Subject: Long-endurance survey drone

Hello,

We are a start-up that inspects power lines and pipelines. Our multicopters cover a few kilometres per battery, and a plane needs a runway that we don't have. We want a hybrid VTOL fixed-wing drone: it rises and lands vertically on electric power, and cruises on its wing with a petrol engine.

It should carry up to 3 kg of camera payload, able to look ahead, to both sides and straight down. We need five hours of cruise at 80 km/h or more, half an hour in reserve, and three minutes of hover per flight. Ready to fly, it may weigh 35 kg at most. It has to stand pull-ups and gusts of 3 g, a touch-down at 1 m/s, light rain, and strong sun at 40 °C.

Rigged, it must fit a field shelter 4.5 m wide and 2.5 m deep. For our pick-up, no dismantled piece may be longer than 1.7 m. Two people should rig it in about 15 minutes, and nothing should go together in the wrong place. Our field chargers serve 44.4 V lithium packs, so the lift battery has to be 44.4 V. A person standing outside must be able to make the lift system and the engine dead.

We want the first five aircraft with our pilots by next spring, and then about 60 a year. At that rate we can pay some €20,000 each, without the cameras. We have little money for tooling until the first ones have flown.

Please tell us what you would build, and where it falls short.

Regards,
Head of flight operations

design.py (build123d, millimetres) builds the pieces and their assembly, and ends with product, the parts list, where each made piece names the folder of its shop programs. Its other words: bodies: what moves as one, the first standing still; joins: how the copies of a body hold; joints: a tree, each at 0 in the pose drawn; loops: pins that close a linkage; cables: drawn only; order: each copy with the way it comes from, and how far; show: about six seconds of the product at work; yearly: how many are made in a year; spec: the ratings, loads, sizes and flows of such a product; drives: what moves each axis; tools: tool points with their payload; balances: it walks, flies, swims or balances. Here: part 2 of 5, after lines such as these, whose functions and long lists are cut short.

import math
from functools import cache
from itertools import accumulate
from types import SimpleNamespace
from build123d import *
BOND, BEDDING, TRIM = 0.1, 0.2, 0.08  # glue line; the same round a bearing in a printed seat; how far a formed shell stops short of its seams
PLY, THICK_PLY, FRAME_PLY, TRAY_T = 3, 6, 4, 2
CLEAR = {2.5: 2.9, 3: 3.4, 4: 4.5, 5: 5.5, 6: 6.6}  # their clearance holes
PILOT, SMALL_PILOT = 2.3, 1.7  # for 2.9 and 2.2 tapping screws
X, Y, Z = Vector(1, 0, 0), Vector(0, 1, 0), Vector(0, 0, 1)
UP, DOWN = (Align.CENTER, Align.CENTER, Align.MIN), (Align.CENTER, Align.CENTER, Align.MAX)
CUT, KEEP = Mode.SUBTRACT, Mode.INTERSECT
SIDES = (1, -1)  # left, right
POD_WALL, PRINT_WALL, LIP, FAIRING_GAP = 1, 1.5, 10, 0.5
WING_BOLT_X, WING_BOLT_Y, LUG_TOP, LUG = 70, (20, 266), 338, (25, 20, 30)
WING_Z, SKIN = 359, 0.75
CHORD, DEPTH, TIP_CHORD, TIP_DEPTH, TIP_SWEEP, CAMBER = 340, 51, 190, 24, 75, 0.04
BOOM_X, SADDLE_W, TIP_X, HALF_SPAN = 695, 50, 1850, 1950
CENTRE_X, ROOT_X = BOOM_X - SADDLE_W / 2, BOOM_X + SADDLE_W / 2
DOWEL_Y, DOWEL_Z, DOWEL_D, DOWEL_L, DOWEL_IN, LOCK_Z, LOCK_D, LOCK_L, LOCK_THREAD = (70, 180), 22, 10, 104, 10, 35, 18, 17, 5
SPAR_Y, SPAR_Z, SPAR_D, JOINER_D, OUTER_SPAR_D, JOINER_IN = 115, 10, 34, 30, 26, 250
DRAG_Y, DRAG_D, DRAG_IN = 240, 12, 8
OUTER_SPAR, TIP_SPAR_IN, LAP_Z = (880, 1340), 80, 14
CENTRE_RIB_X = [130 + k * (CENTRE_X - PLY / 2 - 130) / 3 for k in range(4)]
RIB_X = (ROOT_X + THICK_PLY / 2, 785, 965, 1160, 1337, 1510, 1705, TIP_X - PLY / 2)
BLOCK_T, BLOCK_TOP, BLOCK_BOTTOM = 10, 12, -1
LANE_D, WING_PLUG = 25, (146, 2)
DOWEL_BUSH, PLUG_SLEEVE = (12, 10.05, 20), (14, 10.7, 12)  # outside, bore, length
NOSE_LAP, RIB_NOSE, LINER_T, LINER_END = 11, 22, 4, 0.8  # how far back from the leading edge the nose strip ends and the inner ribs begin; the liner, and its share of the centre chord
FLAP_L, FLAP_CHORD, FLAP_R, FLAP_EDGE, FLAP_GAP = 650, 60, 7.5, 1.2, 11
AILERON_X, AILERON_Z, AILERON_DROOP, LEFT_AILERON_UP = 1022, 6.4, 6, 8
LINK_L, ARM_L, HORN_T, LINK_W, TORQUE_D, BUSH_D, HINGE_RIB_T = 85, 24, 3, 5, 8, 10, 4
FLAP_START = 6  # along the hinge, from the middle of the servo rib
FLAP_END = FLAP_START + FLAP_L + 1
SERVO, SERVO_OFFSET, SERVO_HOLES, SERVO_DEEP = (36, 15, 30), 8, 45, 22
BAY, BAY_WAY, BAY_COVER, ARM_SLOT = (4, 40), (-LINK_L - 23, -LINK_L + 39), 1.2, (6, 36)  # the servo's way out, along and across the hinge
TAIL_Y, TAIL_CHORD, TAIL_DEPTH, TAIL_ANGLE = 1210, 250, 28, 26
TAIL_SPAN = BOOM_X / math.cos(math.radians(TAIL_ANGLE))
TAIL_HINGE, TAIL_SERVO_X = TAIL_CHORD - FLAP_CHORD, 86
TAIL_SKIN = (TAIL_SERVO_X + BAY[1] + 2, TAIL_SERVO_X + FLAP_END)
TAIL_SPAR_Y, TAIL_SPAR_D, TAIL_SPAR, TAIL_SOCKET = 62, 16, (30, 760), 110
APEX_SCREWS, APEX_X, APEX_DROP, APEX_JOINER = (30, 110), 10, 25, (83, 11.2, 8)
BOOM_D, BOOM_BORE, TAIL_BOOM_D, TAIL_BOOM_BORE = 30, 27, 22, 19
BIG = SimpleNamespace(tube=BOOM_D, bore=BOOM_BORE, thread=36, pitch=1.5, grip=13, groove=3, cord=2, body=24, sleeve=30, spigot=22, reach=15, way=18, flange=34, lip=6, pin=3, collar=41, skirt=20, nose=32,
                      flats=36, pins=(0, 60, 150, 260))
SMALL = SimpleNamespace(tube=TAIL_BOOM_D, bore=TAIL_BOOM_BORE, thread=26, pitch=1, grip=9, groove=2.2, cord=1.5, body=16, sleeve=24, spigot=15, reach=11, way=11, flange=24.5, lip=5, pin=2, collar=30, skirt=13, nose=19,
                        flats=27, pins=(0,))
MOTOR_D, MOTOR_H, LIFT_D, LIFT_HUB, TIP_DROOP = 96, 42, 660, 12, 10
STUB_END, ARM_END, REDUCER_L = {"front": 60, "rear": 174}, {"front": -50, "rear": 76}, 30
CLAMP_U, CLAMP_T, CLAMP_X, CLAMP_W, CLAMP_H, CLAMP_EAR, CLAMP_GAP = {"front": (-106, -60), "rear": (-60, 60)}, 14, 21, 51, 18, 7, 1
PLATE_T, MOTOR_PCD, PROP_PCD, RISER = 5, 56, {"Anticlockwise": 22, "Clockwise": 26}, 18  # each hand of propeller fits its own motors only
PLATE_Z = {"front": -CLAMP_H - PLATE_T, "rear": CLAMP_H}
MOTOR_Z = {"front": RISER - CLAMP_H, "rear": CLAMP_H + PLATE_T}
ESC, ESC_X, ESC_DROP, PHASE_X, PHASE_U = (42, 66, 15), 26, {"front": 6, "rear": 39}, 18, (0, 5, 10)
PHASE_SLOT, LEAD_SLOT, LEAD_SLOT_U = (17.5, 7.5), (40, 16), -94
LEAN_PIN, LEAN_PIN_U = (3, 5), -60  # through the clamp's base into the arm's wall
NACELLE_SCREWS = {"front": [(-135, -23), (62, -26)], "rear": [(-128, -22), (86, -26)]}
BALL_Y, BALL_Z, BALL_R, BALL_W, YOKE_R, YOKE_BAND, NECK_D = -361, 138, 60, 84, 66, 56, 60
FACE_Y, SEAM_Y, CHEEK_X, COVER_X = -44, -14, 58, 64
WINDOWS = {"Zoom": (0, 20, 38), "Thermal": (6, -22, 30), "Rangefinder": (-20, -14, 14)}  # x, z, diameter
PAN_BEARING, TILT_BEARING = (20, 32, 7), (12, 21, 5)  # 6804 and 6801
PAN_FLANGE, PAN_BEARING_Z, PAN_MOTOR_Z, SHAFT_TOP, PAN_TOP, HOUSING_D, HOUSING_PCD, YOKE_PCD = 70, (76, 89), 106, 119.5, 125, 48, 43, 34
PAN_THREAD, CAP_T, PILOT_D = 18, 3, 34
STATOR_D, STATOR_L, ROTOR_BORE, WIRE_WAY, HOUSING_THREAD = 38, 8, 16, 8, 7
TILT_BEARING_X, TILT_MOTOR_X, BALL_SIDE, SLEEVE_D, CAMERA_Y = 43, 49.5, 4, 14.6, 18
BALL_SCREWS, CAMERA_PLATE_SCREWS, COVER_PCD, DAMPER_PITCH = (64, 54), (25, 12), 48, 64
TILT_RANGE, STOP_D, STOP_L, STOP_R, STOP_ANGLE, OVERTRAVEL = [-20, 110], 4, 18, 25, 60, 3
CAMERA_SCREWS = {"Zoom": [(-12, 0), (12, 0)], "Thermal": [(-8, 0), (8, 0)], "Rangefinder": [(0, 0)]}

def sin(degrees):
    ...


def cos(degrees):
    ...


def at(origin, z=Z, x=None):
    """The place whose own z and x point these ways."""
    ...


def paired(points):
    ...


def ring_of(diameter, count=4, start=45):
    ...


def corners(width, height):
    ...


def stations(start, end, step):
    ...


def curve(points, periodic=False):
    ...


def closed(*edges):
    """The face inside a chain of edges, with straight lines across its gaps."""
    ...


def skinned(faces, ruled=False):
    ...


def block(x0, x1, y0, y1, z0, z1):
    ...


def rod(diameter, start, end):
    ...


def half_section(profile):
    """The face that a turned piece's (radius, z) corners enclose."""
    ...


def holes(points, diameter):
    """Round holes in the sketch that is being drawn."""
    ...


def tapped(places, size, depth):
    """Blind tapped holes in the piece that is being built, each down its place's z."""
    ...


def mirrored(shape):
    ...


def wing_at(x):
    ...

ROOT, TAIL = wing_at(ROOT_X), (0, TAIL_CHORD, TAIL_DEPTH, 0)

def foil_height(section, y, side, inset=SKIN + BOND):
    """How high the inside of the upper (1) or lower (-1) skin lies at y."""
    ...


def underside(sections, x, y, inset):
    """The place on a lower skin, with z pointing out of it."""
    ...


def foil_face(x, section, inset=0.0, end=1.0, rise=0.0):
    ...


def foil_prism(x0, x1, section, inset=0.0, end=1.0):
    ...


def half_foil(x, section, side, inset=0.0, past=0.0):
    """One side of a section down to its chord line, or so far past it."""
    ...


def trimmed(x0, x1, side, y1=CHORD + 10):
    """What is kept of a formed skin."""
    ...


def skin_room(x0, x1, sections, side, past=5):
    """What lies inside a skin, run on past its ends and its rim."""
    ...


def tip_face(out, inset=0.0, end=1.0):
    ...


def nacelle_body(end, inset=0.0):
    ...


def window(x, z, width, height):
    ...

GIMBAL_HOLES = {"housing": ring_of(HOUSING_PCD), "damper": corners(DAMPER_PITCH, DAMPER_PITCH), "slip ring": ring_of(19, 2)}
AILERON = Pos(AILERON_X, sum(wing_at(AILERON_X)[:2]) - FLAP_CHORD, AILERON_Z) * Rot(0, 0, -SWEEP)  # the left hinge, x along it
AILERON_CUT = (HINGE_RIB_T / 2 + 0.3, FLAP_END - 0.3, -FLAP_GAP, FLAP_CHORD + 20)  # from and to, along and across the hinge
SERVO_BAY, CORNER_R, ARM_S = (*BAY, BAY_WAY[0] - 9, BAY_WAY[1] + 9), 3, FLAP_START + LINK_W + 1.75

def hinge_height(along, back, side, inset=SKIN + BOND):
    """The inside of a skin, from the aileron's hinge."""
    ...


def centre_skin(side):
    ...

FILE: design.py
def make_centre_upper_skin():
    return centre_skin(1)


def make_centre_lower_skin():
    return centre_skin(-1)


@cache
def outer_skin(side):
    with BuildPart() as skin:
        loft([half_foil(x, wing_at(x), side) for x in (ROOT_X, TIP_X)], ruled=True)
        add(skin_room(ROOT_X, TIP_X, wing_at, side), mode=CUT)
        add(trimmed(ROOT_X, TIP_X, side), mode=KEEP)
        with BuildSketch(Plane(AILERON)):
            for x0, x1, y0, y1 in [AILERON_CUT] + [SERVO_BAY] * (side < 0):
                with Locations(((x0 + x1) / 2, (y0 + y1) / 2)):
                    RectangleRounded(x1 - x0, y1 - y0, CORNER_R)
        extrude(amount=DEPTH, both=True, mode=CUT)
    return skin.part


def make_left_upper_skin():
    return outer_skin(1)


def make_left_lower_skin():
    return outer_skin(-1)


def make_right_upper_skin():
    return mirrored(outer_skin(1))


def make_right_lower_skin():
    return mirrored(outer_skin(-1))


BAY_SCREWS = [underside(wing_at, p.X, p.Y, -BAY_COVER) for back in (BAY_WAY[0] - 4.5, BAY_WAY[1] + 4.5) for p in [(AILERON * Pos(25, back)).position]]


def under_bay(inset, past=0.0, longer=0.0):
    """The wing's lower side about the servo's bay."""
    return skinned([half_foil(x, wing_at(x), -1, inset, past) for x in (AILERON_X - 30 - longer, AILERON_X + 70 + longer)], True)


@cache
def make_left_servo_cover():
    """Screwed over the bay, with a slot for the servo's arm"""
    x0, x1, y0, y1 = SERVO_BAY
    with BuildPart() as cover:
        add(under_bay(-BAY_COVER))
        add(under_bay(-BOND, 2, 5), mode=CUT)
        with BuildSketch(Plane(AILERON)):
            with Locations(((x0 + x1) / 2, (y0 + y1) / 2)):
                RectangleRounded(x1 - x0 + 10, y1 - y0 + 8, 6)
            with Locations((ARM_S, -LINK_L)):
                RectangleRounded(*ARM_SLOT, 2, mode=CUT)
        extrude(amount=DEPTH, both=True, mode=KEEP)
        with Locations(*BAY_SCREWS):
            Cylinder(1.2, 6, mode=CUT)
    return cover.part


def make_right_servo_cover():
    return mirrored(make_left_servo_cover())


@cache
def make_left_servo_frame():
    """Bonded inside the skin on three sides of the bay; two pads reach out to the cover"""
    x0, x1, y0, y1 = SERVO_BAY
    top, rim = -3, 5
    with BuildPart() as frame:
        add(AILERON * block(x0, x1 + rim, y0 - rim, y1 + rim, -DEPTH, top))
        add(under_bay(SKIN + BOND, 6), mode=KEEP)
        with BuildPart():
            add(AILERON * block(x0 + 13, x1 - 7, y0 + 0.4, y1 - 0.4, -DEPTH, top - 1))
            add(under_bay(-BOND, 6), mode=KEEP)
        add(AILERON * block(0, x1, *BAY_WAY, -DEPTH, DEPTH), mode=CUT)
        with Locations(*BAY_SCREWS):
            Cylinder(SMALL_PILOT / 2, 20, align=DOWN, mode=CUT)
    return frame.part


def make_right_servo_frame():
    return mirrored(make_left_servo_frame())


def lightening(section, y0, y1, margin=5):
    """A window in the rib that is being drawn, where there is room for one."""
    top = min(foil_height(section, y, 1) for y in (y0 + 6, y1 - 6)) - margin
    bottom = max(foil_height(section, y, -1) for y in (y0 + 6, y1 - 6)) + margin
    if top - bottom > 6 and y1 - y0 > top - bottom:
        with Locations(((y0 + y1) / 2, (top + bottom) / 2)):
            SlotOverall(y1 - y0, top - bottom, mode=CUT)


def rib_outline(section, end, inner=True):
    """An inner rib's nose is cut back, so that the nose strip and the liners run past it."""
    face = foil_face(0, section, SKIN + BOND, end)
    if inner:
        face = (face & block(-1, 1, section[0] + RIB_NOSE, CHORD, -DEPTH, DEPTH)).face()
    return Plane.YZ.to_local_coords(face)


# ---- A strip laps the seam in each leading edge, and a liner of faced foam makes each skin a sandwich
NOSES = {  # from and to along the span, and the sections between
    "Centre": (CENTRE_RIB_X[0] - PLY / 2, CENTRE_X - 0.5, lambda x: ROOT), "Left": (ROOT_X + THICK_PLY + 2, TIP_X - PLY - 2, wing_at),
    "Tail": (TAIL_SKIN[0] + 0.5, TAIL_SKIN[1] - 0.5, lambda x: TAIL)}


def nose_place(name):
    """The middle of a nose strip's rim, with x along the leading edge and z pointing ahead."""
    x0, x1, sections = NOSES[name]
    a, b = (Vector(x, sections(x)[0] + NOSE_LAP, 0) for x in (x0, x1))
    return at((a + b) / 2, (b - a).cross(Z), b - a)


def nose_body(name, inset, depth):
    """The leading edge, so far inside the skin's outside; it runs past the strip's ends, and so far back."""
    x0, x1, sections = NOSES[name]
    faces = [foil_face(x, sections(x), inset, depth / sections(x)[1]) for x in (x0 - 15, x1 + 15)]
    return nose_place(name).inverse() * skinned(faces, True)


def nose_room(name):
    return nose_body(name, 2 * SKIN + BOND, NOSE_LAP + 9)


def nose_strip(name):
    x0, x1, _ = NOSES[name]
    with BuildPart() as strip:
        add(nose_body(name, SKIN + BOND, NOSE_LAP + 6))
        add(nose_room(name), mode=CUT)
        Box(x1 - x0, 2 * DEPTH, 2 * NOSE_LAP, align=UP, mode=KEEP)
    return strip.part


def make_centre_nose_strip():
    return nose_strip("Centre")


def make_left_nose_strip():
    return nose_strip("Left")


def make_right_nose_strip():
    return mirrored(nose_strip("Left"))


def make_tail_nose_strip():
    return nose_strip("Tail")


def liner(x0, x1, sections, back, side, ribs):
    """Cut from sheet and bonded inside a skin, from the nose strip to back(x), with a slot for each rib."""
    faces = []
    for x in (x0, x1):
        section = sections(x)
        run = [section[0] + NOSE_LAP + 1 + (back(x) - section[0] - NOSE_LAP - 1) * (k / 14) ** 1.6 for k in range(15)]
        outside, inside = ([(x, y, foil_height(section, y, side, SKIN + BOND + grow)) for y in run] for grow in (0, LINER_T))
        faces.append(closed(curve(outside), curve(inside[::-1])))
    with BuildPart() as sheet:
        add(skinned(faces, True))
        add([block(x - PLY / 2 - 0.5, x + PLY / 2 + 0.5, sections(x)[0] + RIB_NOSE - 0.5, CHORD, -DEPTH, DEPTH) for x in ribs], mode=CUT)
    return sheet.part


def centre_liner(side):
    """The spar is bedded in it."""
    sheet = liner(CENTRE_RIB_X[0] + PLY, CENTRE_RIB_X[-1] - PLY, lambda x: ROOT, lambda x: LINER_END * CHORD, side, CENTRE_RIB_X[1:-1])
    return sheet - rod(SPAR_D + 2 * BOND, (0, SPAR_Y, SPAR_Z), (CENTRE_X, SPAR_Y, SPAR_Z))


LINER_BACK = FLAP_GAP + PLY + 2  # ahead of the hinge


@cache
def outer_liner(side):
    back = lambda x: sum(wing_at(x)[:2]) - FLAP_CHORD - LINER_BACK
    sheet = liner(ROOT_X + THICK_PLY + 1, RIB_X[6] - PLY, wing_at, back, side, RIB_X[1:4])
    ribs = [block(x - PLY / 2 - 0.5, x + PLY / 2 + 0.5, wing_at(x)[0] + RIB_NOSE - 0.5, rib_tail(x) + 0.5, -DEPTH, DEPTH) for x in RIB_X[4:6]]
    return sheet.cut(*ribs, block(OUTER_SPAR[1] - 2, TIP_X, SPAR_Y - PLY / 2 - 0.5, SPAR_Y + PLY / 2 + 0.5, -DEPTH, DEPTH),
                     AILERON * block(-SERVO_DEEP, BAY[1] + 6, SERVO_BAY[2] - 6, 0, -DEPTH, DEPTH), AILERON * block(FLAP_END - 1, FLAP_END + 50, -47, 0, -DEPTH, DEPTH),
                     rod(OUTER_SPAR_D + 2 * BOND, (ROOT_X, SPAR_Y, SPAR_Z), (OUTER_SPAR[1], SPAR_Y, SPAR_Z)))


def tail_liner():
    x0, x1 = (s * (TAIL_SKIN_L / 2 - PLY - 0.5) for s in (-1, 1))
    return liner(x0, x1, lambda x: TAIL, lambda x: TAIL_CUT - PLY - 2, 1, [x - sum(TAIL_SKIN) / 2 for x in TAIL_RIB_X[1:-1]])


def make_centre_rib():
    with BuildPart() as rib:
        with BuildSketch(Plane.YZ):
            add(rib_outline(ROOT, 0.94))
            holes([(SPAR_Y, SPAR_Z)], SPAR_D + BOND)
            holes([(DRAG_Y, SPAR_Z)], DRAG_D + BOND)
            lightening(ROOT, RIB_NOSE + 8, 93)
            lightening(ROOT, 136, 222)
        extrude(amount=PLY / 2, both=True)
    return rib.part


RIBS = ("Root rib", *(f"Wing rib {letter}" for letter in "ABCDEF"), "Tip rib")


def rib_tail(x):
    """Where a rib ends: ahead of the aileron at the rear spar, and beside the tip spar short of it, to let the liners past."""
    nose, chord = wing_at(x + PLY / 2)[:2]
    if not AILERON_X < x < AILERON_X + FLAP_END:
        return nose + 0.92 * chord
    return nose + chord - FLAP_CHORD - FLAP_GAP - PLY - (12 if x > OUTER_SPAR[1] - 10 else 1.25)


def wing_rib(k):
    """The outer panel's ribs, from the root."""
    x, thick = RIB_X[k], THICK_PLY if k == 0 else PLY
    section = wing_at(x + thick / 2)
    nose, chord = section[:2]
    tail = rib_tail(x)
    with BuildPart() as rib:
        with BuildSketch(Plane.YZ):
            add(rib_outline(section, (tail - nose) / chord, 0 < k < len(RIB_X) - 1))
            if x < OUTER_SPAR[1]:
                holes([(SPAR_Y, SPAR_Z)], (JOINER_D if x < ROOT_X + JOINER_IN else OUTER_SPAR_D) + BOND)
            elif k < len(RIB_X) - 1:
                with Locations((SPAR_Y, LAP_Z)):
                    Rectangle(PLY + 2 * BOND, DEPTH, align=(Align.CENTER, Align.MAX), mode=CUT)
            if x < BOOM_X + DOWEL_L:
                holes([(y, DOWEL_Z) for y in DOWEL_Y], DOWEL_D + BOND)
                holes([WING_PLUG], SMALL.way)
                lightening(section, nose + RIB_NOSE + 6, 58)
                lightening(section, 196, 260)
            else:
                lightening(section, nose + RIB_NOSE + 6, SPAR_Y - 21)
                lightening(section, SPAR_Y + 21, min(tail - 8, nose + 0.72 * chord))
        extrude(amount=thick / 2, both=True)
    return rib.part


def make_root_rib():
    return wing_rib(0)


def make_wing_rib_a():
    return wing_rib(1)


def make_wing_rib_b():
    return wing_rib(2)


def make_wing_rib_c():
    return wing_rib(3)


def make_wing_rib_d():
    return wing_rib(4)


def make_wing_rib_e():
    return wing_rib(5)


def make_wing_rib_f():
    return wing_rib(6)


def make_tip_rib():
    return wing_rib(7)


def make_tip_spar():
    start, end, tongue = OUTER_SPAR[1] + 1, TIP_X - PLY, OUTER_SPAR_D / 2 - 1.7
    edge = {side: [(x, side * min(side * foil_height(wing_at(x), SPAR_Y + s * PLY / 2, side) for s in SIDES)) for x in stations(start, end, 60)] for side in SIDES}
    with BuildPart() as spar:
        with BuildSketch(Plane.XZ):
            add(closed(curve(edge[-1]), curve(edge[1][::-1])))
            with Locations((start - TIP_SPAR_IN / 2, SPAR_Z)):
                Rectangle(TIP_SPAR_IN + 2, 2 * tongue)
            with Locations(*((x, LAP_Z) for x in RIB_X[5:7])):
                Rectangle(PLY + 2 * BOND, DEPTH, align=(Align.CENTER, Align.MIN), mode=CUT)
            for x in (1385, 1425, 1465, 1555, 1595, 1635, 1675, 1740, 1780, 1820):  # lightening
                lower, upper = (foil_height(wing_at(x), SPAR_Y, side) for side in (-1, 1))
                with Locations((x, (upper + lower) / 2)):
                    SlotOverall(30, round(upper - lower - (18 if x < RIB_X[5] else 12)), mode=CUT)
        extrude(amount=PLY / 2, both=True)
    return spar.part


def make_rear_spar():
    back = -FLAP_GAP - 1
    edge = {side: [(s, hinge_height(s, back, side)) for s in stations(HINGE_RIB_T / 2, FLAP_END, 80)] for side in SIDES}
    with BuildPart() as spar:
        with BuildSketch(Plane.XZ):
            add(closed(curve(edge[-1]), curve(edge[1][::-1])))
        extrude(amount=PLY / 2, both=True)
    return spar.part


def hinge_rib_outline(along, front):
    edge = {side: [(back, hinge_height(along + HINGE_RIB_T / 2, back, side)) for back in stations(front, 30, 15)] for side in SIDES}
    return closed(curve(edge[-1]), curve(edge[1][::-1]))


SERVO_SCREWS = [(-LINK_L + SERVO_OFFSET + s * SERVO_HOLES / 2, 0) for s in SIDES]


def make_servo_rib():
    """Holds the servo and the aileron's inner bush at their distance."""
    with BuildPart() as rib:
        with BuildSketch(Plane.YZ):
            add(hinge_rib_outline(0, -LINK_L - 21))
            with Locations((-LINK_L + SERVO_OFFSET, 0)):
                Rectangle(SERVO[0] + 0.4, SERVO[1] + 0.4, mode=CUT)
            with Locations((-31, 2)):
                SlotOverall(32, 11, mode=CUT)
            holes(SERVO_SCREWS, 3)
            holes([(0, 0)], BUSH_D)
        extrude(amount=HINGE_RIB_T / 2, both=True)
    return rib.part


def make_hinge_rib():
    with BuildPart() as rib:
        with BuildSketch(Plane.YZ):
            add(hinge_rib_outline(FLAP_END + HINGE_RIB_T / 2, -45))
            with Locations((-29, 1)):
                SlotOverall(20, 9, mode=CUT)
            holes([(0, 0)], BUSH_D)
        extrude(amount=HINGE_RIB_T / 2, both=True)
    return rib.part


def make_wing_block():
    """Takes two wing bolts to the spar and the drag tube."""
    front, rear = WING_BOLT_Y[0] - 7, WING_BOLT_Y[1] + 8
    with BuildPart() as piece:
        with BuildSketch(Plane.YZ) as outline:
            Polygon((front, BLOCK_BOTTOM), (36, BLOCK_BOTTOM), (95, -11.8), (SPAR_Y, -11.2), (135, -10.2), (225, BLOCK_BOTTOM), (rear, BLOCK_BOTTOM), (rear, BLOCK_TOP), (rear - 16, BLOCK_TOP),
                    (246, 21), (135, 33), (85, 33), (front + 15, BLOCK_TOP), (front, BLOCK_TOP), align=None)
            fillet(outline.vertices(), 2)
            holes([(SPAR_Y, SPAR_Z)], SPAR_D + BOND)
            holes([(DRAG_Y, SPAR_Z)], DRAG_D + BOND)
            with Locations((73, SPAR_Z)):
                SlotOverall(34, 18, mode=CUT)
            with Locations((180, SPAR_Z + 1)):
                SlotOverall(82, 16, mode=CUT)
        extrude(amount=BLOCK_T / 2, both=True)
        add([rod(CLEAR[6], (0, y, -20), (0, y, 20)) for y in WING_BOLT_Y], mode=CUT)
    return piece.part


@cache
def make_left_saddle():
    """The dark band at the boom: it joins both boom stubs to the spar, and locks the outer panel."""
    half = SADDLE_W / 2
    with BuildPart() as saddle:
        add(foil_prism(-half, half, ROOT, -0.6))
        with BuildPart(mode=CUT):  # pockets in both sides, about a web and bosses
            add([foil_prism(s * 1.5, s * (half + 1), ROOT, 2.4, 0.88) for s in SIDES])
            add(block(-30, 30, SPAR_Y - 21, SPAR_Y + 21, -30, 50), mode=CUT)
            add([block(-DOWEL_IN - 3, 30, y - 9, y + 9, 10, 50) for y in DOWEL_Y], mode=CUT)
            add(block(-30, 0, DRAG_Y - 9, DRAG_Y + 9, -30, 50), mode=CUT)
            add(block(0, 30, SPAR_Y, WING_PLUG[0] + 10, -30, 12), mode=CUT)
        with BuildSketch():
            Polygon((0, -28), (17, -28), (20.5, 10), (19, STUB_END["front"]), (19, 300), (17, 348), (0, 348), align=None)
        revolve(axis=Axis.Y)
        add([rod(BOOM_D + 2 * BOND, (0, y, 0), (0, STUB_END[end], 0)) for end, y in (("front", -30), ("rear", 350))], mode=CUT)
        add(rod(SPAR_D + 2 * BOND, (-half, SPAR_Y, SPAR_Z), (half, SPAR_Y, SPAR_Z)), mode=CUT)
        for y0, y1 in ((STUB_END["front"], SPAR_Y - 22), (SPAR_Y + 22, STUB_END["rear"])):  # cable ways
            add(block(-half, 9, y0, y1, -7, 12), mode=CUT)
        add([rod(SMALL.way + 1, (0, *WING_PLUG), (half, *WING_PLUG)), rod(PLUG_SLEEVE[0] - 0.3, (half - PLUG_SLEEVE[2], *WING_PLUG), (half, *WING_PLUG))], mode=CUT)
        add(rod(DRAG_D + 2 * BOND, (-half, DRAG_Y, SPAR_Z), (DRAG_IN - half, DRAG_Y, SPAR_Z)), mode=CUT)
        for y in DOWEL_Y:
            add(rod(DOWEL_D + 0.3, (-DOWEL_IN - 1, y, DOWEL_Z), (half, y, DOWEL_Z)), mode=CUT)
            add(rod(DOWEL_BUSH[0] + 2 * BOND, (half - DOWEL_BUSH[2], y, DOWEL_Z), (half, y, DOWEL_Z)), mode=CUT)  # the bush is bonded in with a wing as its jig
            add(rod(CLEAR[LOCK_THREAD], (0, y, DOWEL_Z), (0, y, DEPTH)), mode=CUT)
            add(rod(LOCK_D + 1, (0, y, LOCK_Z - 2), (0, y, DEPTH)), mode=CUT)
    return saddle.part


def make_right_saddle():
    return mirrored(make_left_saddle())


DOWEL_R = DOWEL_D / 2  # drawn bar
WING_DOWEL = [(0, -DOWEL_IN), (DOWEL_R - 1, -DOWEL_IN), (DOWEL_R, 1 - DOWEL_IN), (DOWEL_R, DOWEL_L - DOWEL_IN - 0.5), (DOWEL_R - 0.5, DOWEL_L - DOWEL_IN), (0, DOWEL_L - DOWEL_IN)]


def make_wing_dowel():
    with BuildPart() as dowel:
        revolve(half_section(WING_DOWEL), Axis.Z)
        add(rod(LOCK_THREAD, -DOWEL_D * X, DOWEL_D * X), mode=CUT)  # tapped for the lock screw
    return dowel.part


LOCK_R = LOCK_THREAD / 2
LOCK_SCREW = [(0, 2 - LOCK_L), (LOCK_R - 0.6, 2 - LOCK_L), (LOCK_R, 2.6 - LOCK_L), (LOCK_R, -4.5), (LOCK_R - 0.55, -4.5), (LOCK_R - 0.55, -3), (LOCK_R, -3),
              (LOCK_R, 0), (LOCK_D / 2, 0), (LOCK_D / 2, 4), (LOCK_D / 2 - 1, 5), (0, 5)]
LOCK_SLOT = (2, 2)


def make_lock_screw():
    """Red, with a slot for a coin."""
    with BuildPart() as screw:
        revolve(half_section(LOCK_SCREW), Axis.Z)
        with Locations(Pos(0, 0, LOCK_SCREW[-1][1])):
            Box(LOCK_D, *LOCK_SLOT, align=DOWN, mode=CUT)
    return screw.part


@cache
def make_left_wing_tip():
    with BuildPart() as tip:
        add(skinned([tip_face(out) for out in stations(0, HALF_SPAN - TIP_X, 12.5)]))
        add(skinned([tip_face(out, 1.3, 0.8) for out in stations(PRINT_WALL, 76, 12.5)]), mode=CUT)
        add([rod(10, (-1, y, 7), (4, y, 7)) for y in (SPAR_Y, SPAR_Y + 50)], mode=CUT)  # let the powder out
    return tip.part


def make_right_wing_tip():
    return mirrored(make_left_wing_tip())


# ================================================================ Control surfaces: drawn about the hinge, x along it
def flap_face(x, inset=0.0, past=0.0, end=FLAP_CHORD):
    """Half the section: a round nose about the hinge and a straight side to the trailing edge."""
    lean = math.degrees(math.asin(FLAP_R / math.hypot(FLAP_CHORD, FLAP_EDGE)) - math.atan2(FLAP_EDGE, FLAP_CHORD))
    r, tail = FLAP_R - inset, min(end, FLAP_CHORD - inset)
    nose = Edge.make_three_point_arc((x, -r, 0), (x, -r * cos(45), r * sin(45)), (x, r * sin(lean), r * cos(lean)))
    side = Edge.make_line(nose @ 1, (x, tail, (r - tail * sin(lean)) / cos(lean)))
    return closed(nose, side, Edge.make_line((x, tail + 0.1 * past, -past), (x, -r - 0.1 * past, -past)))


def flap_room():
    return Solid.extrude(flap_face(-FLAP_L / 2 - 15, SKIN, 5), (FLAP_L + 30, 0, 0))


def make_flap_shell():
    with BuildPart() as shell:
        extrude(flap_face(-FLAP_L / 2), FLAP_L, dir=X)
        add(flap_room(), mode=CUT)
        add(trimmed(-FLAP_L / 2, FLAP_L / 2, 1), mode=KEEP)
    return shell.part


FLAP_RIB_S = stations(FLAP_START + PLY / 2, FLAP_START + FLAP_L - PLY / 2, 320)
FLAP_STRIP_L = FLAP_RIB_S[1] - FLAP_RIB_S[0] - PLY - 1


def flap_nose(inset, past):
    """The flap's round nose, along x and pointing up, run on past the strip's ends and its rim."""
    r, x = FLAP_R - inset, -FLAP_STRIP_L / 2 - 15
    arc = Edge.make_three_point_arc((x, r * cos(10), r * sin(10)), (x, 0, r), (x, -r * cos(10), r * sin(10)))
    skirt = r * cos(10) + (past + r * sin(10)) * math.tan(math.radians(10))
    return Solid.extrude(closed(arc, Edge.make_line((x, -skirt, -past), (x, skirt, -past))), (-2 * x, 0, 0))


FLAP_STRIP_RIM = 1.5  # ahead of the hinge


def make_flap_nose_strip():
    """Laps the seam between two ribs"""
    with BuildPart() as strip:
        add(flap_nose(SKIN + BOND, 1))
        add(flap_nose(2 * SKIN + BOND, 5), mode=CUT)
        with Locations((0, 0, FLAP_STRIP_RIM)):
            Box(FLAP_STRIP_L, 4 * FLAP_R, FLAP_R, align=UP, mode=KEEP)
    return strip.part


def make_flap_rib():
    with BuildPart() as rib:
        extrude(flap_face(0, SKIN + BOND, end=48), PLY / 2, both=True)
        mirror(about=Plane.XY)
        add(rod(TORQUE_D + BOND, -PLY * X, PLY * X), mode=CUT)
    return rib.part


def make_horn():
    """Bonded on the torque tube and across the end of the surface"""
    with BuildPart() as horn:
        extrude(flap_face(0, end=36), HORN_T / 2, both=True)
        mirror(about=Plane.XY)
        with BuildSketch(Plane.YZ):
            with Locations((0, -ARM_L / 2)):
                SlotCenterToCenter(ARM_L, 9, rotation=90)
        extrude(amount=HORN_T / 2, both=True)
        add([rod(TORQUE_D + BOND, -HORN_T * X, HORN_T * X), rod(3, (-HORN_T, 0, -ARM_L), (HORN_T, 0, -ARM_L))], mode=CUT)
    return horn.part


# ================================================================ Tail: the right panel, drawn from the boom's axis, x toward the apex
TAIL_CUT = TAIL_HINGE - FLAP_GAP
TAIL_SKIN_L = TAIL_SKIN[1] - TAIL_SKIN[0]
TAIL_RIB_X = stations(TAIL_SKIN[0] + PLY / 2, TAIL_SKIN[1] - PLY / 2, 210)
APEX = Pos(TAIL_SPAN, 0, 0) * Rot(0, TAIL_ANGLE, 0)  # upright at the apex


def make_tail_skin():
    with BuildPart() as skin:
        extrude(half_foil(-TAIL_SKIN_L / 2, TAIL, 1), TAIL_SKIN_L, dir=X)
        add(skin_room(-TAIL_SKIN_L / 2, TAIL_SKIN_L / 2, lambda x: TAIL, 1), mode=CUT)
        add(trimmed(-TAIL_SKIN_L / 2, TAIL_SKIN_L / 2, 1, TAIL_CUT), mode=KEEP)
    return skin.part


def make_tail_rib():
    with BuildPart() as rib:
        with BuildSketch(Plane.YZ):
            add(rib_outline(TAIL, (TAIL_CUT - PLY - 1) / TAIL_CHORD))
            holes([(TAIL_SPAR_Y, 0)], TAIL_SPAR_D + BOND)
            lightening(TAIL, 80, 162, 4)
        extrude(amount=PLY / 2, both=True)
    return rib.part


def make_tail_rear_spar():
    with BuildPart() as spar:
        with BuildSketch(Plane.XZ):
            Rectangle(TAIL_SKIN_L, 2 * foil_height(TAIL, TAIL_CUT - 1, 1))
        extrude(amount=PLY / 2, both=True)
    return spar.part


TAIL_WALL, TAIL_BAY = 1.2, (TAIL_SERVO_X + HINGE_RIB_T / 2, TAIL_SKIN[0] - 3, *(TAIL_HINGE + y for y in BAY_WAY))
TAIL_BAY_SCREWS = [underside(lambda x: TAIL, TAIL_SERVO_X + 25, y, -BAY_COVER) for y in (TAIL_BAY[2] - 4.5, TAIL_BAY[3] + 4.5)]

@cache
def make_right_tail_root():
    """The socket for the tail boom, with the servo's bay and the ruddervator's lower bush."""
    face, pad = TAIL_BAY[0], 7  # the wall that holds servo and bush
    servo_y, socket = TAIL_HINGE - LINK_L + SERVO_OFFSET, TAIL_BOOM_D / 2 + 2.5
    with BuildPart() as root:
        add(foil_prism(0, TAIL_SKIN[0], TAIL, -0.01))
        add(block(face, TAIL_SPAN, TAIL_CUT, TAIL_CHORD + 1, -20, 20), mode=CUT)
        with BuildPart(mode=CUT):
            add([foil_prism(PRINT_WALL, face - 2, TAIL, TAIL_WALL, 0.93), foil_prism(face, TAIL_SPAN, TAIL, TAIL_WALL, (TAIL_CUT - 2) / TAIL_CHORD)])
            add([rod(TAIL_SPAR_D + 5, (TAIL_SPAR[0] - 2, TAIL_SPAR_Y, 0), (TAIL_SPAN, TAIL_SPAR_Y, 0)), block(0, TAIL_SPAN, TAIL_SPAR_Y - 1.5, TAIL_SPAR_Y + 1.5, -20, 20)], mode=CUT)
            add([block(face - pad, face, y - half, y + half, -20, 20) for y, half in ((servo_y, 27), (TAIL_HINGE, 8))], mode=CUT)
            add([place * rod(8, -40 * Z, Z) for place in TAIL_BAY_SCREWS], mode=CUT)
            add(block(TAIL_BAY[1], TAIL_SPAN, TAIL_SPAR_Y, TAIL_CUT, -20, -6), mode=CUT)  # a rib stiffens the strip beside the bay
        with BuildSketch():
            Polygon((0, -12), (socket - 1, -12), (socket + 1.2, 30), (socket + 1.2, 150), (3, TAIL_CHORD + 4), (0, TAIL_CHORD + 4), align=None)
        revolve(axis=Axis.Y)
        add(rod(TAIL_BOOM_D + 2 * BOND, -20 * Y, TAIL_SOCKET * Y), mode=CUT)
        with BuildSketch():
            Polygon((0, TAIL_SOCKET), (TAIL_BOOM_BORE / 2, TAIL_SOCKET), (socket - 1, TAIL_SOCKET + 6), (socket - 1, 150), (2, TAIL_CHORD - 10), (0, TAIL_CHORD - 10), align=None)
        revolve(axis=Axis.Y, mode=CUT)
        add(block(0, 20, TAIL_SOCKET + 8, 158, -5, 5), mode=CUT)  # the lead's way
        add(rod(TAIL_SPAR_D + 2 * BOND, (TAIL_SPAR[0], TAIL_SPAR_Y, 0), (TAIL_SPAN, TAIL_SPAR_Y, 0)), mode=CUT)
        add(block(face - pad - 1, face, servo_y - SERVO[0] / 2 - 0.3, servo_y + SERVO[0] / 2 + 0.3, -SERVO[1] / 2 - 0.3, SERVO[1] / 2 + 0.3), mode=CUT)
        add([rod(PILOT, (face - pad - 3, TAIL_HINGE + y, 0), (face, TAIL_HINGE + y, 0)) for y, _ in SERVO_SCREWS], mode=CUT)
        add(rod(BUSH_D, (face - pad - 1, TAIL_HINGE, 0), (face, TAIL_HINGE, 0)), mode=CUT)
        add([block(*TAIL_BAY, -20, 0), rod(16, (face - pad, TAIL_SPAR_Y / 2, 0), (face, TAIL_SPAR_Y / 2, 0))], mode=CUT)  # the hole lets the powder out
        with Locations(*TAIL_BAY_SCREWS):
            Cylinder(SMALL_PILOT / 2, 9, align=DOWN, mode=CUT)
    return root.part


@cache
def make_right_tail_cover():
    """Screwed over the servo's bay, with a slot for the arm"""
    x0, x1, y0, y1 = TAIL_BAY
    with BuildPart() as cover:
        extrude(half_foil(x0 - 5, TAIL, -1, -BAY_COVER), x1 - x0 + 10, dir=X)
        add(foil_prism(0, TAIL_SPAN, TAIL, -0.01), mode=CUT)
        with BuildSketch():
            with Locations(((x0 + x1) / 2, (y0 + y1) / 2)):
                RectangleRounded(x1 - x0 + 5.5, y1 - y0 + 19, 4)
            with Locations((TAIL_SERVO_X + ARM_S, TAIL_HINGE - LINK_L)):
                RectangleRounded(*ARM_SLOT, 2, mode=CUT)
        extrude(amount=-DEPTH, mode=KEEP)
        with Locations(*TAIL_BAY_SCREWS):
            Cylinder(1.2, 6, mode=CUT)
    return cover.part


def make_left_tail_cover():
    return mirrored(make_right_tail_cover())


def make_left_tail_root():
    return mirrored(make_right_tail_root())


@cache
def make_right_apex_block():
    start = TAIL_SKIN[1]
    with BuildPart() as apex:
        add(foil_prism(start, TAIL_SPAN + 20, TAIL))
        with BuildPart(mode=CUT):
            add(foil_prism(start + HINGE_RIB_T, TAIL_SPAN + 21, TAIL, PRINT_WALL, 0.9))
            add(block(0, TAIL_SPAR[1] + 3, TAIL_SPAR_Y - 10, TAIL_SPAR_Y + 10, -20, 20), mode=CUT)
        add([APEX * block(-APEX_X - 7, 0, y - 7, y + 7, -APEX_DROP, -10) for y in APEX_SCREWS])
        add(APEX * block(0, 60, -10, TAIL_CHORD + 10, -60, 60), mode=CUT)
        add([APEX * rod(5, (-APEX_X, y, -APEX_DROP), (-APEX_X, y, 10 - APEX_DROP)) for y in APEX_SCREWS], mode=CUT)
        add(rod(TAIL_SPAR_D + 2 * BOND, (start, TAIL_SPAR_Y, 0), (TAIL_SPAR[1], TAIL_SPAR_Y, 0)), mode=CUT)
        add(rod(TAIL_SPAR_D - 1.5, (start, TAIL_SPAR_Y, 0), (TAIL_SPAR[1] + 4, TAIL_SPAR_Y, 0)), mode=CUT)  # the joiner's way
        add(rod(BUSH_D, (start, TAIL_HINGE, 0), (start + HINGE_RIB_T + 1, TAIL_HINGE, 0)), mode=CUT)
    return apex.part


def make_left_apex_block():
    return mirrored(make_right_apex_block())


def make_apex_joiner():
    """Slides into both tail spars, and carries 21 N m across the apex"""
    length, high, thick = APEX_JOINER
    tips = [(length * cos(TAIL_ANGLE) + s * high / 2 * sin(TAIL_ANGLE), s * high / 2 * cos(TAIL_ANGLE) - length * sin(TAIL_ANGLE)) for s in (-1, 1)]
    knee = high / 2 / cos(TAIL_ANGLE)
    with BuildPart() as joiner:
        with BuildSketch(Plane.XZ) as outline:
            Polygon((0, -knee), *tips, (0, knee), *((-x, z) for x, z in tips[::-1]), align=None)
            fillet(outline.vertices(), 4)
        extrude(amount=thick / 2, both=True)
    return joiner.part


def make_apex_plate():
    """Keeps the two halves on the joiner."""
    with BuildPart() as plate:
        with BuildSketch():
            with Locations((0, sum(APEX_SCREWS) / 2)):
                RectangleRounded(2 * APEX_X + 14, APEX_SCREWS[1] - APEX_SCREWS[0] + 16, 5)
                SlotOverall(56, 16, rotation=90, mode=CUT)
            holes(paired([(APEX_X, y) for y in APEX_SCREWS]), CLEAR[4])
        extrude(amount=PLY)
    return plate.part


# ================================================================ Boom couplings: z runs away from the wing, from the joint's face
def socket_profile(j):
    """Bonded in the stub; threaded outside, grooved for an O-ring, and bored for the plug's spigot and the connector."""
    major, neck, sleeve = j.thread / 2, j.thread / 2 - j.pitch, j.bore / 2 - 0.05
    end = -j.body - j.sleeve
    return [(j.spigot / 2 + 0.5, 0), (major - j.pitch, 0), (major, -j.pitch), (major, -j.grip), (neck, -j.grip), (neck, -j.grip - j.groove), (major, -j.grip - j.groove),
            (major, j.pitch - j.body), (neck, -j.body), (sleeve, -j.body), (sleeve, end + 0.5), (sleeve - 0.5, end), (j.way / 2, end), (j.way / 2, -j.reach - 1), (j.spigot / 2, -j.reach - 1), (j.spigot / 2, -0.5)]


def plug_profile(j):
    """Bonded in the arm; the collar bears on its flange."""
    spigot, sleeve, end = j.spigot / 2 - 0.03, j.bore / 2 - 0.05, j.lip + j.sleeve
    return [(j.way / 2, end), (sleeve - 0.5, end), (sleeve, end - 0.5), (sleeve, j.lip), (j.flange / 2, j.lip), (j.flange / 2, 0), (spigot, 0), (spigot, 0.5 - j.reach), (spigot - 0.5, -j.reach), (j.way / 2, -j.reach)]


def collar_mouth(j):
    """A plain bore that squeezes the greased O-ring by 13 per cent; its drag keeps the collar from shaking loose."""
    radius = j.thread / 2 - j.pitch + 0.87 * j.cord
    return [(radius + 0.5, -j.skirt), (radius, 1 - j.skirt), (radius, 1 - j.grip)]


def collar_profile(j):
    """The red union nut."""
    outside, bore, major = j.collar / 2, j.tube / 2 + 0.2, j.thread / 2
    return [(bore, j.nose), (bore + 1.5, j.nose), (outside, j.lip + 4), (outside, 0.5 - j.skirt), (outside - 0.5, -j.skirt), *collar_mouth(j), (major, 1 - j.grip),
            (major, 0), (major + 0.3, 0), (major + 0.3, j.lip), (bore, j.lip)]


def pin_radius(j):
    return (j.spigot + j.flange) / 4 + 0.1


PIN_L, PIN_PLAY, BLANK_L = 12, 0.1, 10  # the pins engage 3 before the contacts


def pin_points(j, angles=None):
    return [(pin_radius(j) * cos(a), pin_radius(j) * sin(a)) for a in angles or j.pins]


def pin_depth(j):
    return PIN_L - j.lip + 4


def coupling_socket(j):
    with BuildPart() as socket:
        revolve(half_section(socket_profile(j)), Axis.Z)
        with Locations(*pin_points(j)):
            Cylinder((j.pin + PIN_PLAY) / 2, pin_depth(j), align=DOWN, mode=CUT)
    return socket.part


def coupling_plug(j):
    with BuildPart() as plug:
        revolve(half_section(plug_profile(j)), Axis.Z)
        with Locations(*pin_points(j)):
            Cylinder(j.pin / 2, j.lip - 2, align=UP, mode=CUT)
    return plug.part


def coupling_collar(j):
    """Knurled for the hand, with two flats on its nose for a spanner"""
    with BuildPart() as collar:
        revolve(half_section(collar_profile(j)), Axis.Z)
        add([block(s * j.flats / 2, s * j.collar, -j.collar, j.collar, j.lip + 1.5, j.nose) for s in SIDES], mode=CUT)
    return collar.part


def make_boom_socket():
    return coupling_socket(BIG)


def make_boom_plug():
    return coupling_plug(BIG)


def make_boom_collar():
    return coupling_collar(BIG)


def make_tail_socket():
    return coupling_socket(SMALL)


def make_tail_plug():
    return coupling_plug(SMALL)


def make_tail_collar():
    return coupling_collar(SMALL)


TAIL_REDUCER = [(TAIL_BOOM_D / 2 + 0.05, 3), (BOOM_D / 2 - 1, 3), (BOOM_D / 2, 2), (BOOM_D / 2, 0), (BOOM_BORE / 2 - 0.05, 0),
                (BOOM_BORE / 2 - 0.05, 0.5 - REDUCER_L), (BOOM_BORE / 2 - 0.55, -REDUCER_L), (TAIL_BOOM_D / 2 + 0.05, -REDUCER_L)]


def make_tail_reducer():
    with BuildPart() as bush:
        revolve(half_section(TAIL_REDUCER), Axis.Z)
    return bush.part


# ================================================================ Lift units: y runs away from the wing, from the motor's axis on the boom's
SPOT_FACE = 8


def clamp_half(cap):
    """Drawn flat, the tube along z; two screws draw base and cap shut on the arm."""
    with BuildPart() as half:
        with BuildSketch() as outline:
            with Locations((0, CLAMP_GAP / 2)):
                Rectangle(CLAMP_W, (CLAMP_EAR if cap else CLAMP_H) - CLAMP_GAP / 2, align=(Align.CENTER, Align.MIN))
            if cap:
                Circle(CLAMP_H)
                split(bisect_by=Plane.XZ.offset(-CLAMP_GAP / 2), keep=Keep.BOTTOM)
                fillet([v for v in outline.vertices() if abs(v.Y - CLAMP_EAR) < 0.01 and abs(v.X) < CLAMP_X], 3.5)
            Circle(BOOM_D / 2, mode=CUT)
        extrude(amount=CLAMP_T / 2, both=True)
        add([rod(CLEAR[4] if cap else 4, (s * CLAMP_X, 0, 0), (s * CLAMP_X, BOOM_D, 0)) for s in SIDES], mode=CUT)  # the base is tapped M4
        if cap:
            add([rod(SPOT_FACE, (s * CLAMP_X, CLAMP_EAR, 0), (s * CLAMP_X, BOOM_D, 0)) for s in SIDES], mode=CUT)
        else:
            add(rod(LEAN_PIN[0], (0, 0, 0), BOOM_D * Y), mode=CUT)
    return half.part


def make_clamp_base():
    return clamp_half(False)


def make_clamp_cap():
    return clamp_half(True)


ESC_TAPS = paired([(ESC_X, 0)])


def plate_bolts(end):
    return paired([(CLAMP_X, u) for u in CLAMP_U[end]])


def plate_outline(end, grow=0.0):
    u0, u1 = CLAMP_U[end][0] - CLAMP_T / 2, max(CLAMP_U[end][1] + CLAMP_T / 2, 0)
    with BuildSketch() as outline:
        with Locations((0, (u0 + u1) / 2)):
            RectangleRounded(CLAMP_W + 2 * grow, u1 - u0 + 2 * grow, 4)
        Circle(MOTOR_PCD / 2 + 5 + grow)
    return outline.sketch


def motor_plate(end):
    outline = plate_outline(end)
    with BuildPart() as plate:
        with BuildSketch():
            add(outline)
            holes(ring_of(MOTOR_PCD) + plate_bolts(end), CLEAR[4])
            holes(ESC_TAPS, 4)
            holes([(-4, -4)], 26)
            with Locations((PHASE_X, PHASE_U[1])):
                SlotOverall(*PHASE_SLOT, rotation=90, mode=CUT)
            for u in {"front": (-83,), "rear": (-41, 41)}[end]:
                window(0, u, 26, 20)
        extrude(amount=PLATE_T)
    return plate.part


def make_front_motor_plate():
    return motor_plate("front")


def make_rear_motor_plate():
    return motor_plate("rear")


@cache
def nacelle(end):
    """The whole fairing: one half is bonded to the arm, and the other is screwed to it as a lid."""
    opening = plate_outline(end, 1.5)
    with BuildPart() as shell:
        add(nacelle_body(end))
        with BuildPart(mode=CUT):
            add(nacelle_body(end, PRINT_WALL))
            add([rod(9, (-50, u, z), (50, u, z)) for u, z in NACELLE_SCREWS[end]], mode=CUT)
        add(rod(BOOM_D + 2 * BOND, -200 * Y, -140 * Y), mode=CUT)
        if end == "front":
            add(rod(MOTOR_D + 4, (MOTOR_Z[end] - 1) * Z, 60 * Z), mode=CUT)
        else:
            add(rod(TAIL_BOOM_D + 2 * BOND, 90 * Y, 130 * Y), mode=CUT)
            extrude(Pos(0, 0, PLATE_Z[end] - 3) * opening, 20, mode=CUT)
        add([block(x - 2, x + 2, u - 12, u + 12, -70, -34) for x in (-16, -7, 7, 16) for u in (-16, 16)], mode=CUT)  # vents under the controller
    return shell.part


def nacelle_half(end, side):
    whole = nacelle(end)
    with BuildPart() as half:
        add(whole)
        split(bisect_by=Plane.YZ, keep=Keep.TOP if side > 0 else Keep.BOTTOM)
        for u, z in NACELLE_SCREWS[end]:
            add([rod(3.2, (0, u, z), (50, u, z)), rod(6.2, (2.5, u, z), (50, u, z))] if side > 0 else rod(PILOT, (0, u, z), (-50, u, z)), mode=CUT)
        if side < 0:  # a driver reaches motor, controller, clamps and plate through the bonded half
            add([rod(9, (x, u, -70), (x, u, -28)) for x, u in ESC_TAPS + ring_of(MOTOR_PCD) if x < 0], mode=CUT)
            add([rod(6, (-CLAMP_X, u, -70), (-CLAMP_X, u, 40 * (end == "front"))) for u in CLAMP_U[end]], mode=CUT)
    return half.part


def make_front_nacelle_half():
    return nacelle_half("front", -1)


def make_front_nacelle_lid():
    return nacelle_half("front", 1)


def make_rear_nacelle_half():
    return nacelle_half("rear", -1)


def make_rear_nacelle_lid():
    return nacelle_half("rear", 1)


# ================================================================ Gimbal: drawn about the ball's centre
PAN_BORE, PAN_SEAT, NUT_R = PAN_BEARING[0] / 2, PAN_BEARING[1] / 2 + 0.01, PAN_THREAD / 2  # only the lower inner ring is pressed; the others slide in, with retaining compound
LOWER_Z, UPPER_Z = PAN_BEARING_Z
NUT_Z = UPPER_Z + PAN_BEARING[2]
PAN_HOUSING = [(PAN_SEAT + 0.4, LOWER_Z - 0.5), (HOUSING_D / 2 - 0.5, LOWER_Z - 0.5), (HOUSING_D / 2, LOWER_Z), (HOUSING_D / 2, PAN_TOP), (STATOR_D / 2 + 0.3, PAN_TOP), (STATOR_D / 2, PAN_TOP - 0.3),
               (STATOR_D / 2, PAN_MOTOR_Z), (PAN_SEAT + 1, PAN_MOTOR_Z), (PAN_SEAT + 1, NUT_Z + 1), (PAN_SEAT, NUT_Z), (PAN_SEAT, UPPER_Z), (PAN_SEAT - 1.3, UPPER_Z),
               (PAN_SEAT - 1.3, LOWER_Z + PAN_BEARING[2]), (PAN_SEAT, LOWER_Z + PAN_BEARING[2]), (PAN_SEAT, LOWER_Z - 0.1)]
LEAD_HOLE = (PAN_MOTOR_Z + STATOR_L + 1.5, 3)  # height and size
ROTOR_SEAT = ROTOR_BORE / 2 - 0.02
PAN_SHAFT = [(WIRE_WAY / 2, PAN_FLANGE), (21.5, PAN_FLANGE), (22, PAN_FLANGE + 0.5), (22, LOWER_Z - 1.5), (PAN_BORE + 1.7, LOWER_Z - 1.5), (PAN_BORE + 1.7, LOWER_Z), (PAN_BORE + 0.004, LOWER_Z),
             (PAN_BORE + 0.004, LOWER_Z + PAN_BEARING[2] + 0.5), (PAN_BORE - 0.01, LOWER_Z + PAN_BEARING[2] + 1), (PAN_BORE - 0.01, NUT_Z - 1.8), (PAN_BORE - 0.3, NUT_Z - 1.5),
             (NUT_R - 0.8, NUT_Z - 1.5), (NUT_R - 0.8, NUT_Z + 0.5), (NUT_R, NUT_Z + 0.5), (NUT_R, PAN_MOTOR_Z - 0.1), (NUT_R - 0.6, PAN_MOTOR_Z + 0.5),
             (ROTOR_SEAT, PAN_MOTOR_Z + 0.5), (ROTOR_SEAT, SHAFT_TOP - 0.3), (ROTOR_SEAT - 0.3, SHAFT_TOP), (WIRE_WAY / 2, SHAFT_TOP)]
PAN_NUT = [(NUT_R, 0), (PAN_BORE + 1.8, 0), (PAN_BORE + 1.8, 1), (15.5, 1), (15.5, 5.5), (15, 6), (NUT_R, 6)]
PAN_CAP = [(5.5, -CAP_T), (STATOR_D / 2 - 0.32, -CAP_T), (STATOR_D / 2 - 0.02, 0.3 - CAP_T), (STATOR_D / 2 - 0.02, 0), (PILOT_D / 2, 0), (PILOT_D / 2, TRAY_T - 0.5), (PILOT_D / 2 - 0.5, TRAY_T), (5.5, TRAY_T)]
SPANNER_HOLES = ring_of(25.6, 2, 0)
STOP_AT = ring_of(2 * STOP_R, 1, STOP_ANGLE)[0]  # y and z of the tilt's stop pin
COVER_SCREWS = ring_of(COVER_PCD, 3, 30)  # y and z; none where the leads come down
TILT_BORE, TILT_HEAD, BALL_INSIDE = TILT_BEARING[0] / 2, TILT_BEARING_X + TILT_BEARING[2], BALL_W / 2 - BALL_SIDE
TILT_NUT_X = BALL_INSIDE - 1.5
TILT_SLEEVE = [(TILT_BORE + 0.03, TILT_NUT_X), (10.2, TILT_NUT_X), (10.5, TILT_NUT_X + 0.3), (10.5, BALL_INSIDE), (SLEEVE_D / 2, BALL_INSIDE),
               (SLEEVE_D / 2, TILT_BEARING_X - 0.3), (SLEEVE_D / 2 - 0.3, TILT_BEARING_X), (TILT_BORE + 0.03, TILT_BEARING_X)]
TILT_SHAFT = [(3, TILT_NUT_X - 7), (TILT_BORE - 0.7, TILT_NUT_X - 7), (TILT_BORE, TILT_NUT_X - 6.3), (TILT_BORE, TILT_NUT_X + 1), (TILT_BORE - 0.8, TILT_NUT_X + 1), (TILT_BORE - 0.8, TILT_NUT_X + 3),
              (TILT_BORE + 0.004, TILT_NUT_X + 3), (TILT_BORE + 0.004, TILT_HEAD), (TILT_BORE + 1.3, TILT_HEAD), (TILT_BORE + 1.3, TILT_MOTOR_X), (ROTOR_SEAT, TILT_MOTOR_X),
              (ROTOR_SEAT, CHEEK_X - 0.8), (ROTOR_SEAT - 0.3, CHEEK_X - 0.5), (3, CHEEK_X - 0.5)]


def make_pan_housing():
    with BuildPart() as housing:
        revolve(half_section(PAN_HOUSING), Axis.Z)
        tapped([Pos(x, y, PAN_TOP) for x, y in GIMBAL_HOLES["housing"]], 2.5, HOUSING_THREAD)
        add(rod(LEAD_HOLE[1], (0, 0, LEAD_HOLE[0]), (0, -HOUSING_D, LEAD_HOLE[0])), mode=CUT)
    return housing.part


def make_pan_shaft():
    with BuildPart() as shaft:
        revolve(half_section(PAN_SHAFT), Axis.Z)
        add([rod(3, (x, y, PAN_FLANGE), (x, y, LOWER_Z)) for x, y in ring_of(YOKE_PCD)], mode=CUT)  # M3
    return shaft.part


def make_pan_nut():
    """M18 x 1; sets a light preload on both bearings."""
    with BuildPart() as nut:
        revolve(half_section(PAN_NUT), Axis.Z)
        add([rod(2.5, (x, y, 3), (x, y, 6)) for x, y in SPANNER_HOLES], mode=CUT)
    return nut.part


def make_pan_cap():
    """Centres the slip ring on the pan axis and the housing in the gimbal plate, so that the whole gimbal comes off by four screws and three plugs."""
    with BuildPart() as cap:
        revolve(half_section(PAN_CAP), Axis.Z)
        add([rod(2, (x, y, -CAP_T), (x, y, TRAY_T)) for x, y in GIMBAL_HOLES["slip ring"]], mode=CUT)  # M2
    return cap.part


def make_tilt_shaft():
    with BuildPart() as shaft:
        revolve(half_section(TILT_SHAFT), Axis.Z)
    return shaft.part


def make_tilt_sleeve():
    """Bonded in the ball's side; the nut clamps it and the bearing's inner ring, and no plastic."""
    with BuildPart() as sleeve:
        revolve(half_section(TILT_SLEEVE), Axis.Z)
    return sleeve.part


def make_gimbal_plate():
    with BuildPart() as plate:
        with BuildSketch():
            RectangleRounded(DAMPER_PITCH + 14, DAMPER_PITCH + 14, 7)
            holes(ring_of(DAMPER_PITCH + 30, start=0), 36)
            holes(GIMBAL_HOLES["housing"], CLEAR[2.5])
            holes(GIMBAL_HOLES["damper"], CLEAR[3])
            holes([(0, 0)], PILOT_D + 0.2)
        extrude(amount=TRAY_T)
    return plate.part


def make_yoke():
    inner = TILT_BEARING_X + 0.3
    with BuildPart() as yoke:
        add([block(-CHEEK_X, CHEEK_X, -YOKE_BAND / 2, YOKE_BAND / 2, 0, 80), rod(86, -CHEEK_X * X, CHEEK_X * X)])
        Sphere(YOKE_R, rotation=(0, 90, 0), mode=KEEP)
        add(rod(NECK_D, 50 * Z, (PAN_FLANGE + 2.5) * Z))
        with BuildPart(mode=CUT):
            Sphere(BALL_R + 1, rotation=(0, 90, 0))
            Box(2 * inner, 140, 140, mode=KEEP)
            add(rod(87, -inner * X, inner * X))
        add([rod(44.4, PAN_FLANGE * Z, 80 * Z), rod(14, 50 * Z, 80 * Z)], mode=CUT)
        for x, y in ring_of(YOKE_PCD):
            add([rod(CLEAR[3], (x, y, 50), (x, y, 80)), rod(6.2, (x, y, 50), (x, y, PAN_FLANGE - 4))], mode=CUT)
        for s in SIDES:  # bearings, stator and encoder are bedded in adhesive, in line on a mandrel
            add([rod(TILT_BEARING[1] + 2 * BEDDING, s * inner * X, s * TILT_HEAD * X), rod(18.4, s * inner * X, s * CHEEK_X * X), rod(STATOR_D + 2 * BEDDING, s * TILT_MOTOR_X * X, s * CHEEK_X * X)], mode=CUT)
            add([rod(SMALL_PILOT, (s * (CHEEK_X - 8), y, z), (s * CHEEK_X, y, z)) for y, z in COVER_SCREWS], mode=CUT)
        add(rod(STOP_D + 2 * BOND, (inner, *STOP_AT), (CHEEK_X, *STOP_AT)), mode=CUT)
        with BuildPart(mode=CUT):  # groove for the leads
            add(rod(2 * YOKE_R - 3, -2 * Y, 2 * Y))
            add([rod(2 * BALL_R - 2, -2 * Y, 2 * Y), block(-80, 80, -3, 3, -80, 10)], mode=CUT)
    return yoke.part


def make_yoke_cover():
    """Drawn along z, from the ball's centre; y points up."""
    with BuildPart() as cover:
        Sphere(YOKE_R)
        add(block(-40, 40, -40, 40, CHEEK_X, COVER_X), mode=KEEP)
        with BuildPart(mode=CUT):
            Sphere(YOKE_R - 1.3)
            add(block(-40, 40, -40, 40, 0, COVER_X - 1.2), mode=KEEP)
            add([rod(7, (x, y, 0), (x, y, COVER_X)) for x, y in COVER_SCREWS], mode=CUT)
        for x, y in COVER_SCREWS:
            add([rod(2.4, (x, y, 0), (x, y, COVER_X)), rod(4.6, (x, y, CHEEK_X + 1.2), (x, y, COVER_X))], mode=CUT)
    return cover.part


@cache
def ball_shell():
    """The whole ball with the bosses that join its two parts."""
    with BuildPart() as ball:
        Sphere(BALL_R, rotation=(0, 90, 0))
        add(block(-BALL_W / 2, BALL_W / 2, FACE_Y, BALL_R + 1, -BALL_R - 1, BALL_R + 1), mode=KEEP)
        with BuildPart(mode=CUT):
            Sphere(BALL_R - 1.8, rotation=(0, 90, 0))
            add(block(-BALL_INSIDE, BALL_INSIDE, FACE_Y + 3.5, BALL_R, -BALL_R, BALL_R), mode=KEEP)
            add([rod(8.6, (x, -BALL_R, z), (x, BALL_R, z)) for x, z in corners(*BALL_SCREWS)], mode=CUT)
            add([rod(8, (x, CAMERA_Y + TRAY_T, z), (x, BALL_R, z)) for x, z in paired([CAMERA_PLATE_SCREWS])], mode=CUT)
    return ball.part


def make_ball_body():
    shell = ball_shell()
    with BuildPart() as body:
        add(shell)
        add(block(-70, 70, SEAM_Y, 70, -70, 70), mode=KEEP)
        add(rod(SLEEVE_D + 2 * BOND, -50 * X, 50 * X), mode=CUT)
        with BuildSketch(Plane.YZ.offset(CHEEK_X - STOP_L - 0.5)):  # the stop pin's groove keeps a hand from winding the lead off
            with BuildLine() as travel:
                CenterArc((0, 0), STOP_R, STOP_ANGLE - TILT_RANGE[1] - OVERTRAVEL, TILT_RANGE[1] - TILT_RANGE[0] + 2 * OVERTRAVEL)
            SlotArc(travel.line.edge(), STOP_D + 0.8)
        extrude(amount=BALL_SIDE, mode=CUT)
        for x, z in corners(*BALL_SCREWS):
            add([rod(3.2, (x, SEAM_Y, z), (x, BALL_R, z)), rod(6.2, (x, SEAM_Y + 2.5, z), (x, BALL_R, z))], mode=CUT)
        add([rod(PILOT, (x, CAMERA_Y, z), (x, CAMERA_Y + 12, z)) for x, z in paired([CAMERA_PLATE_SCREWS])], mode=CUT)
    return body.part


def make_ball_face():
    shell = ball_shell()
    with BuildPart() as face:
        add(shell)
        add(block(-70, 70, -70, SEAM_Y, -70, 70), mode=KEEP)
        add([rod(PILOT, (x, SEAM_Y, z), (x, SEAM_Y - 10, z)) for x, z in corners(*BALL_SCREWS)], mode=CUT)
        for x, z, d in WINDOWS.values():
            add([rod(d + 0.4, (x, FACE_Y, z), (x, FACE_Y + 2, z)), rod(d - 3, (x, FACE_Y, z), (x, FACE_Y + 4, z))], mode=CUT)
    return face.part


CAMERA_HOLES = [(WINDOWS[name][0] + x, WINDOWS[name][1] + z) for name, points in CAMERA_SCREWS.items() for x, z in points]


def make_camera_plate():
    with BuildPart() as plate:
        with BuildSketch():
            RectangleRounded(58, 42, 3)
            RectangleRounded(42, 72, 6)
            holes(CAMERA_HOLES, CLEAR[2.5])
            holes(paired([CAMERA_PLATE_SCREWS]), 3.2)
            holes([(0, -4)], 12)
        extrude(amount=TRAY_T)
    return plate.part


# ================================================================ Standard parts
CAP_HEAD, BUTTON_HEAD = {2: 3.8, 2.5: 4.5, 3: 5.5, 4: 7, 5: 8.5, 6: 10}, {3: (5.7, 1.65), 4: (7.6, 2.2), 6: (10.5, 3.3)}


@cache
def cap_screw(size, length):
    with BuildPart() as screw:
        Cylinder(CAP_HEAD[size] / 2, size, align=UP)
        Cylinder(size / 2, length, align=DOWN)
        with BuildSketch(Plane.XY.offset(size)):
            RegularPolygon(0.46 * size, 6)
        extrude(amount=-0.55 * size, mode=CUT)
    return screw.part


@cache
def button_screw(size, length):
    head, high = BUTTON_HEAD[size]
    with BuildPart() as screw:
        revolve(half_section([(0, -length), (size / 2, -length), (size / 2, 0), (head / 2, 0), (head / 2, 0.2 * high), (0.4 * head, 0.6 * high), (0.22 * head, high), (0, high)]), Axis.Z)
        with BuildSketch(Plane.XY.offset(high)):
            RegularPolygon(0.36 * size, 6)
        extrude(amount=-0.6 * high, mode=CUT)
    return screw.part


@cache
def tapping_screw(size, length):
    head, high = 1.9 * size, 0.83 * size
    with BuildPart() as screw:
        revolve(half_section([(0, -length), (0.1 * size, -length), (size / 2, 0.8 * size - length), (size / 2, 0), (head / 2, 0), (head / 2, 0.55 * high), (0.33 * head, high), (0, high)]), Axis.Z)
        with Locations((0, 0, high)):
            Box(size, 0.25 * size, high / 2, align=DOWN, mode=CUT)
            Box(0.25 * size, size, high / 2, align=DOWN, mode=CUT)
    return screw.part


@cache
def nut(size, flats, high):
    with BuildPart() as piece:
        with BuildSketch():
            RegularPolygon(flats / 2, 6, major_radius=False)
            Circle(size / 2, mode=CUT)
        extrude(amount=high)
    return piece.part


@cache
def tube(outside, bore, length, start=0.0):
    with BuildPart() as piece:
        with BuildSketch(Plane.XY.offset(start)):
            Circle(outside / 2)
            if bore:
                Circle(bore / 2, mode=CUT)
        extrude(amount=length)
    return piece.part


@cache
def turned(*profile):
    with BuildPart() as piece:
        revolve(half_section(profile), Axis.Z)
    return piece.part


def inner_ring(bore, outside, width):
    return tube(bore + 0.32 * (outside - bore), bore, width)


def outer_ring(bore, outside, width):
    return tube(outside, bore + 0.32 * (outside - bore) + 0.2, width)


def t_nut():
    return turned((1.5, -0.8), (5, -0.8), (5, 0), (2.25, 0), (2.25, 3.8), (1.5, 3.8))


def bush():
    bore, seat = TORQUE_D / 2 + 0.05, BUSH_D / 2 + 0.03
    return turned((bore, 0.8), (6, 0.8), (6, 0), (seat, 0), (seat, -HINGE_RIB_T), (bore, -HINGE_RIB_T))


@cache
def o_ring(bore, cord):
    with BuildPart() as ring:
        Torus((bore + cord) / 2, cord / 2)
    return ring.part
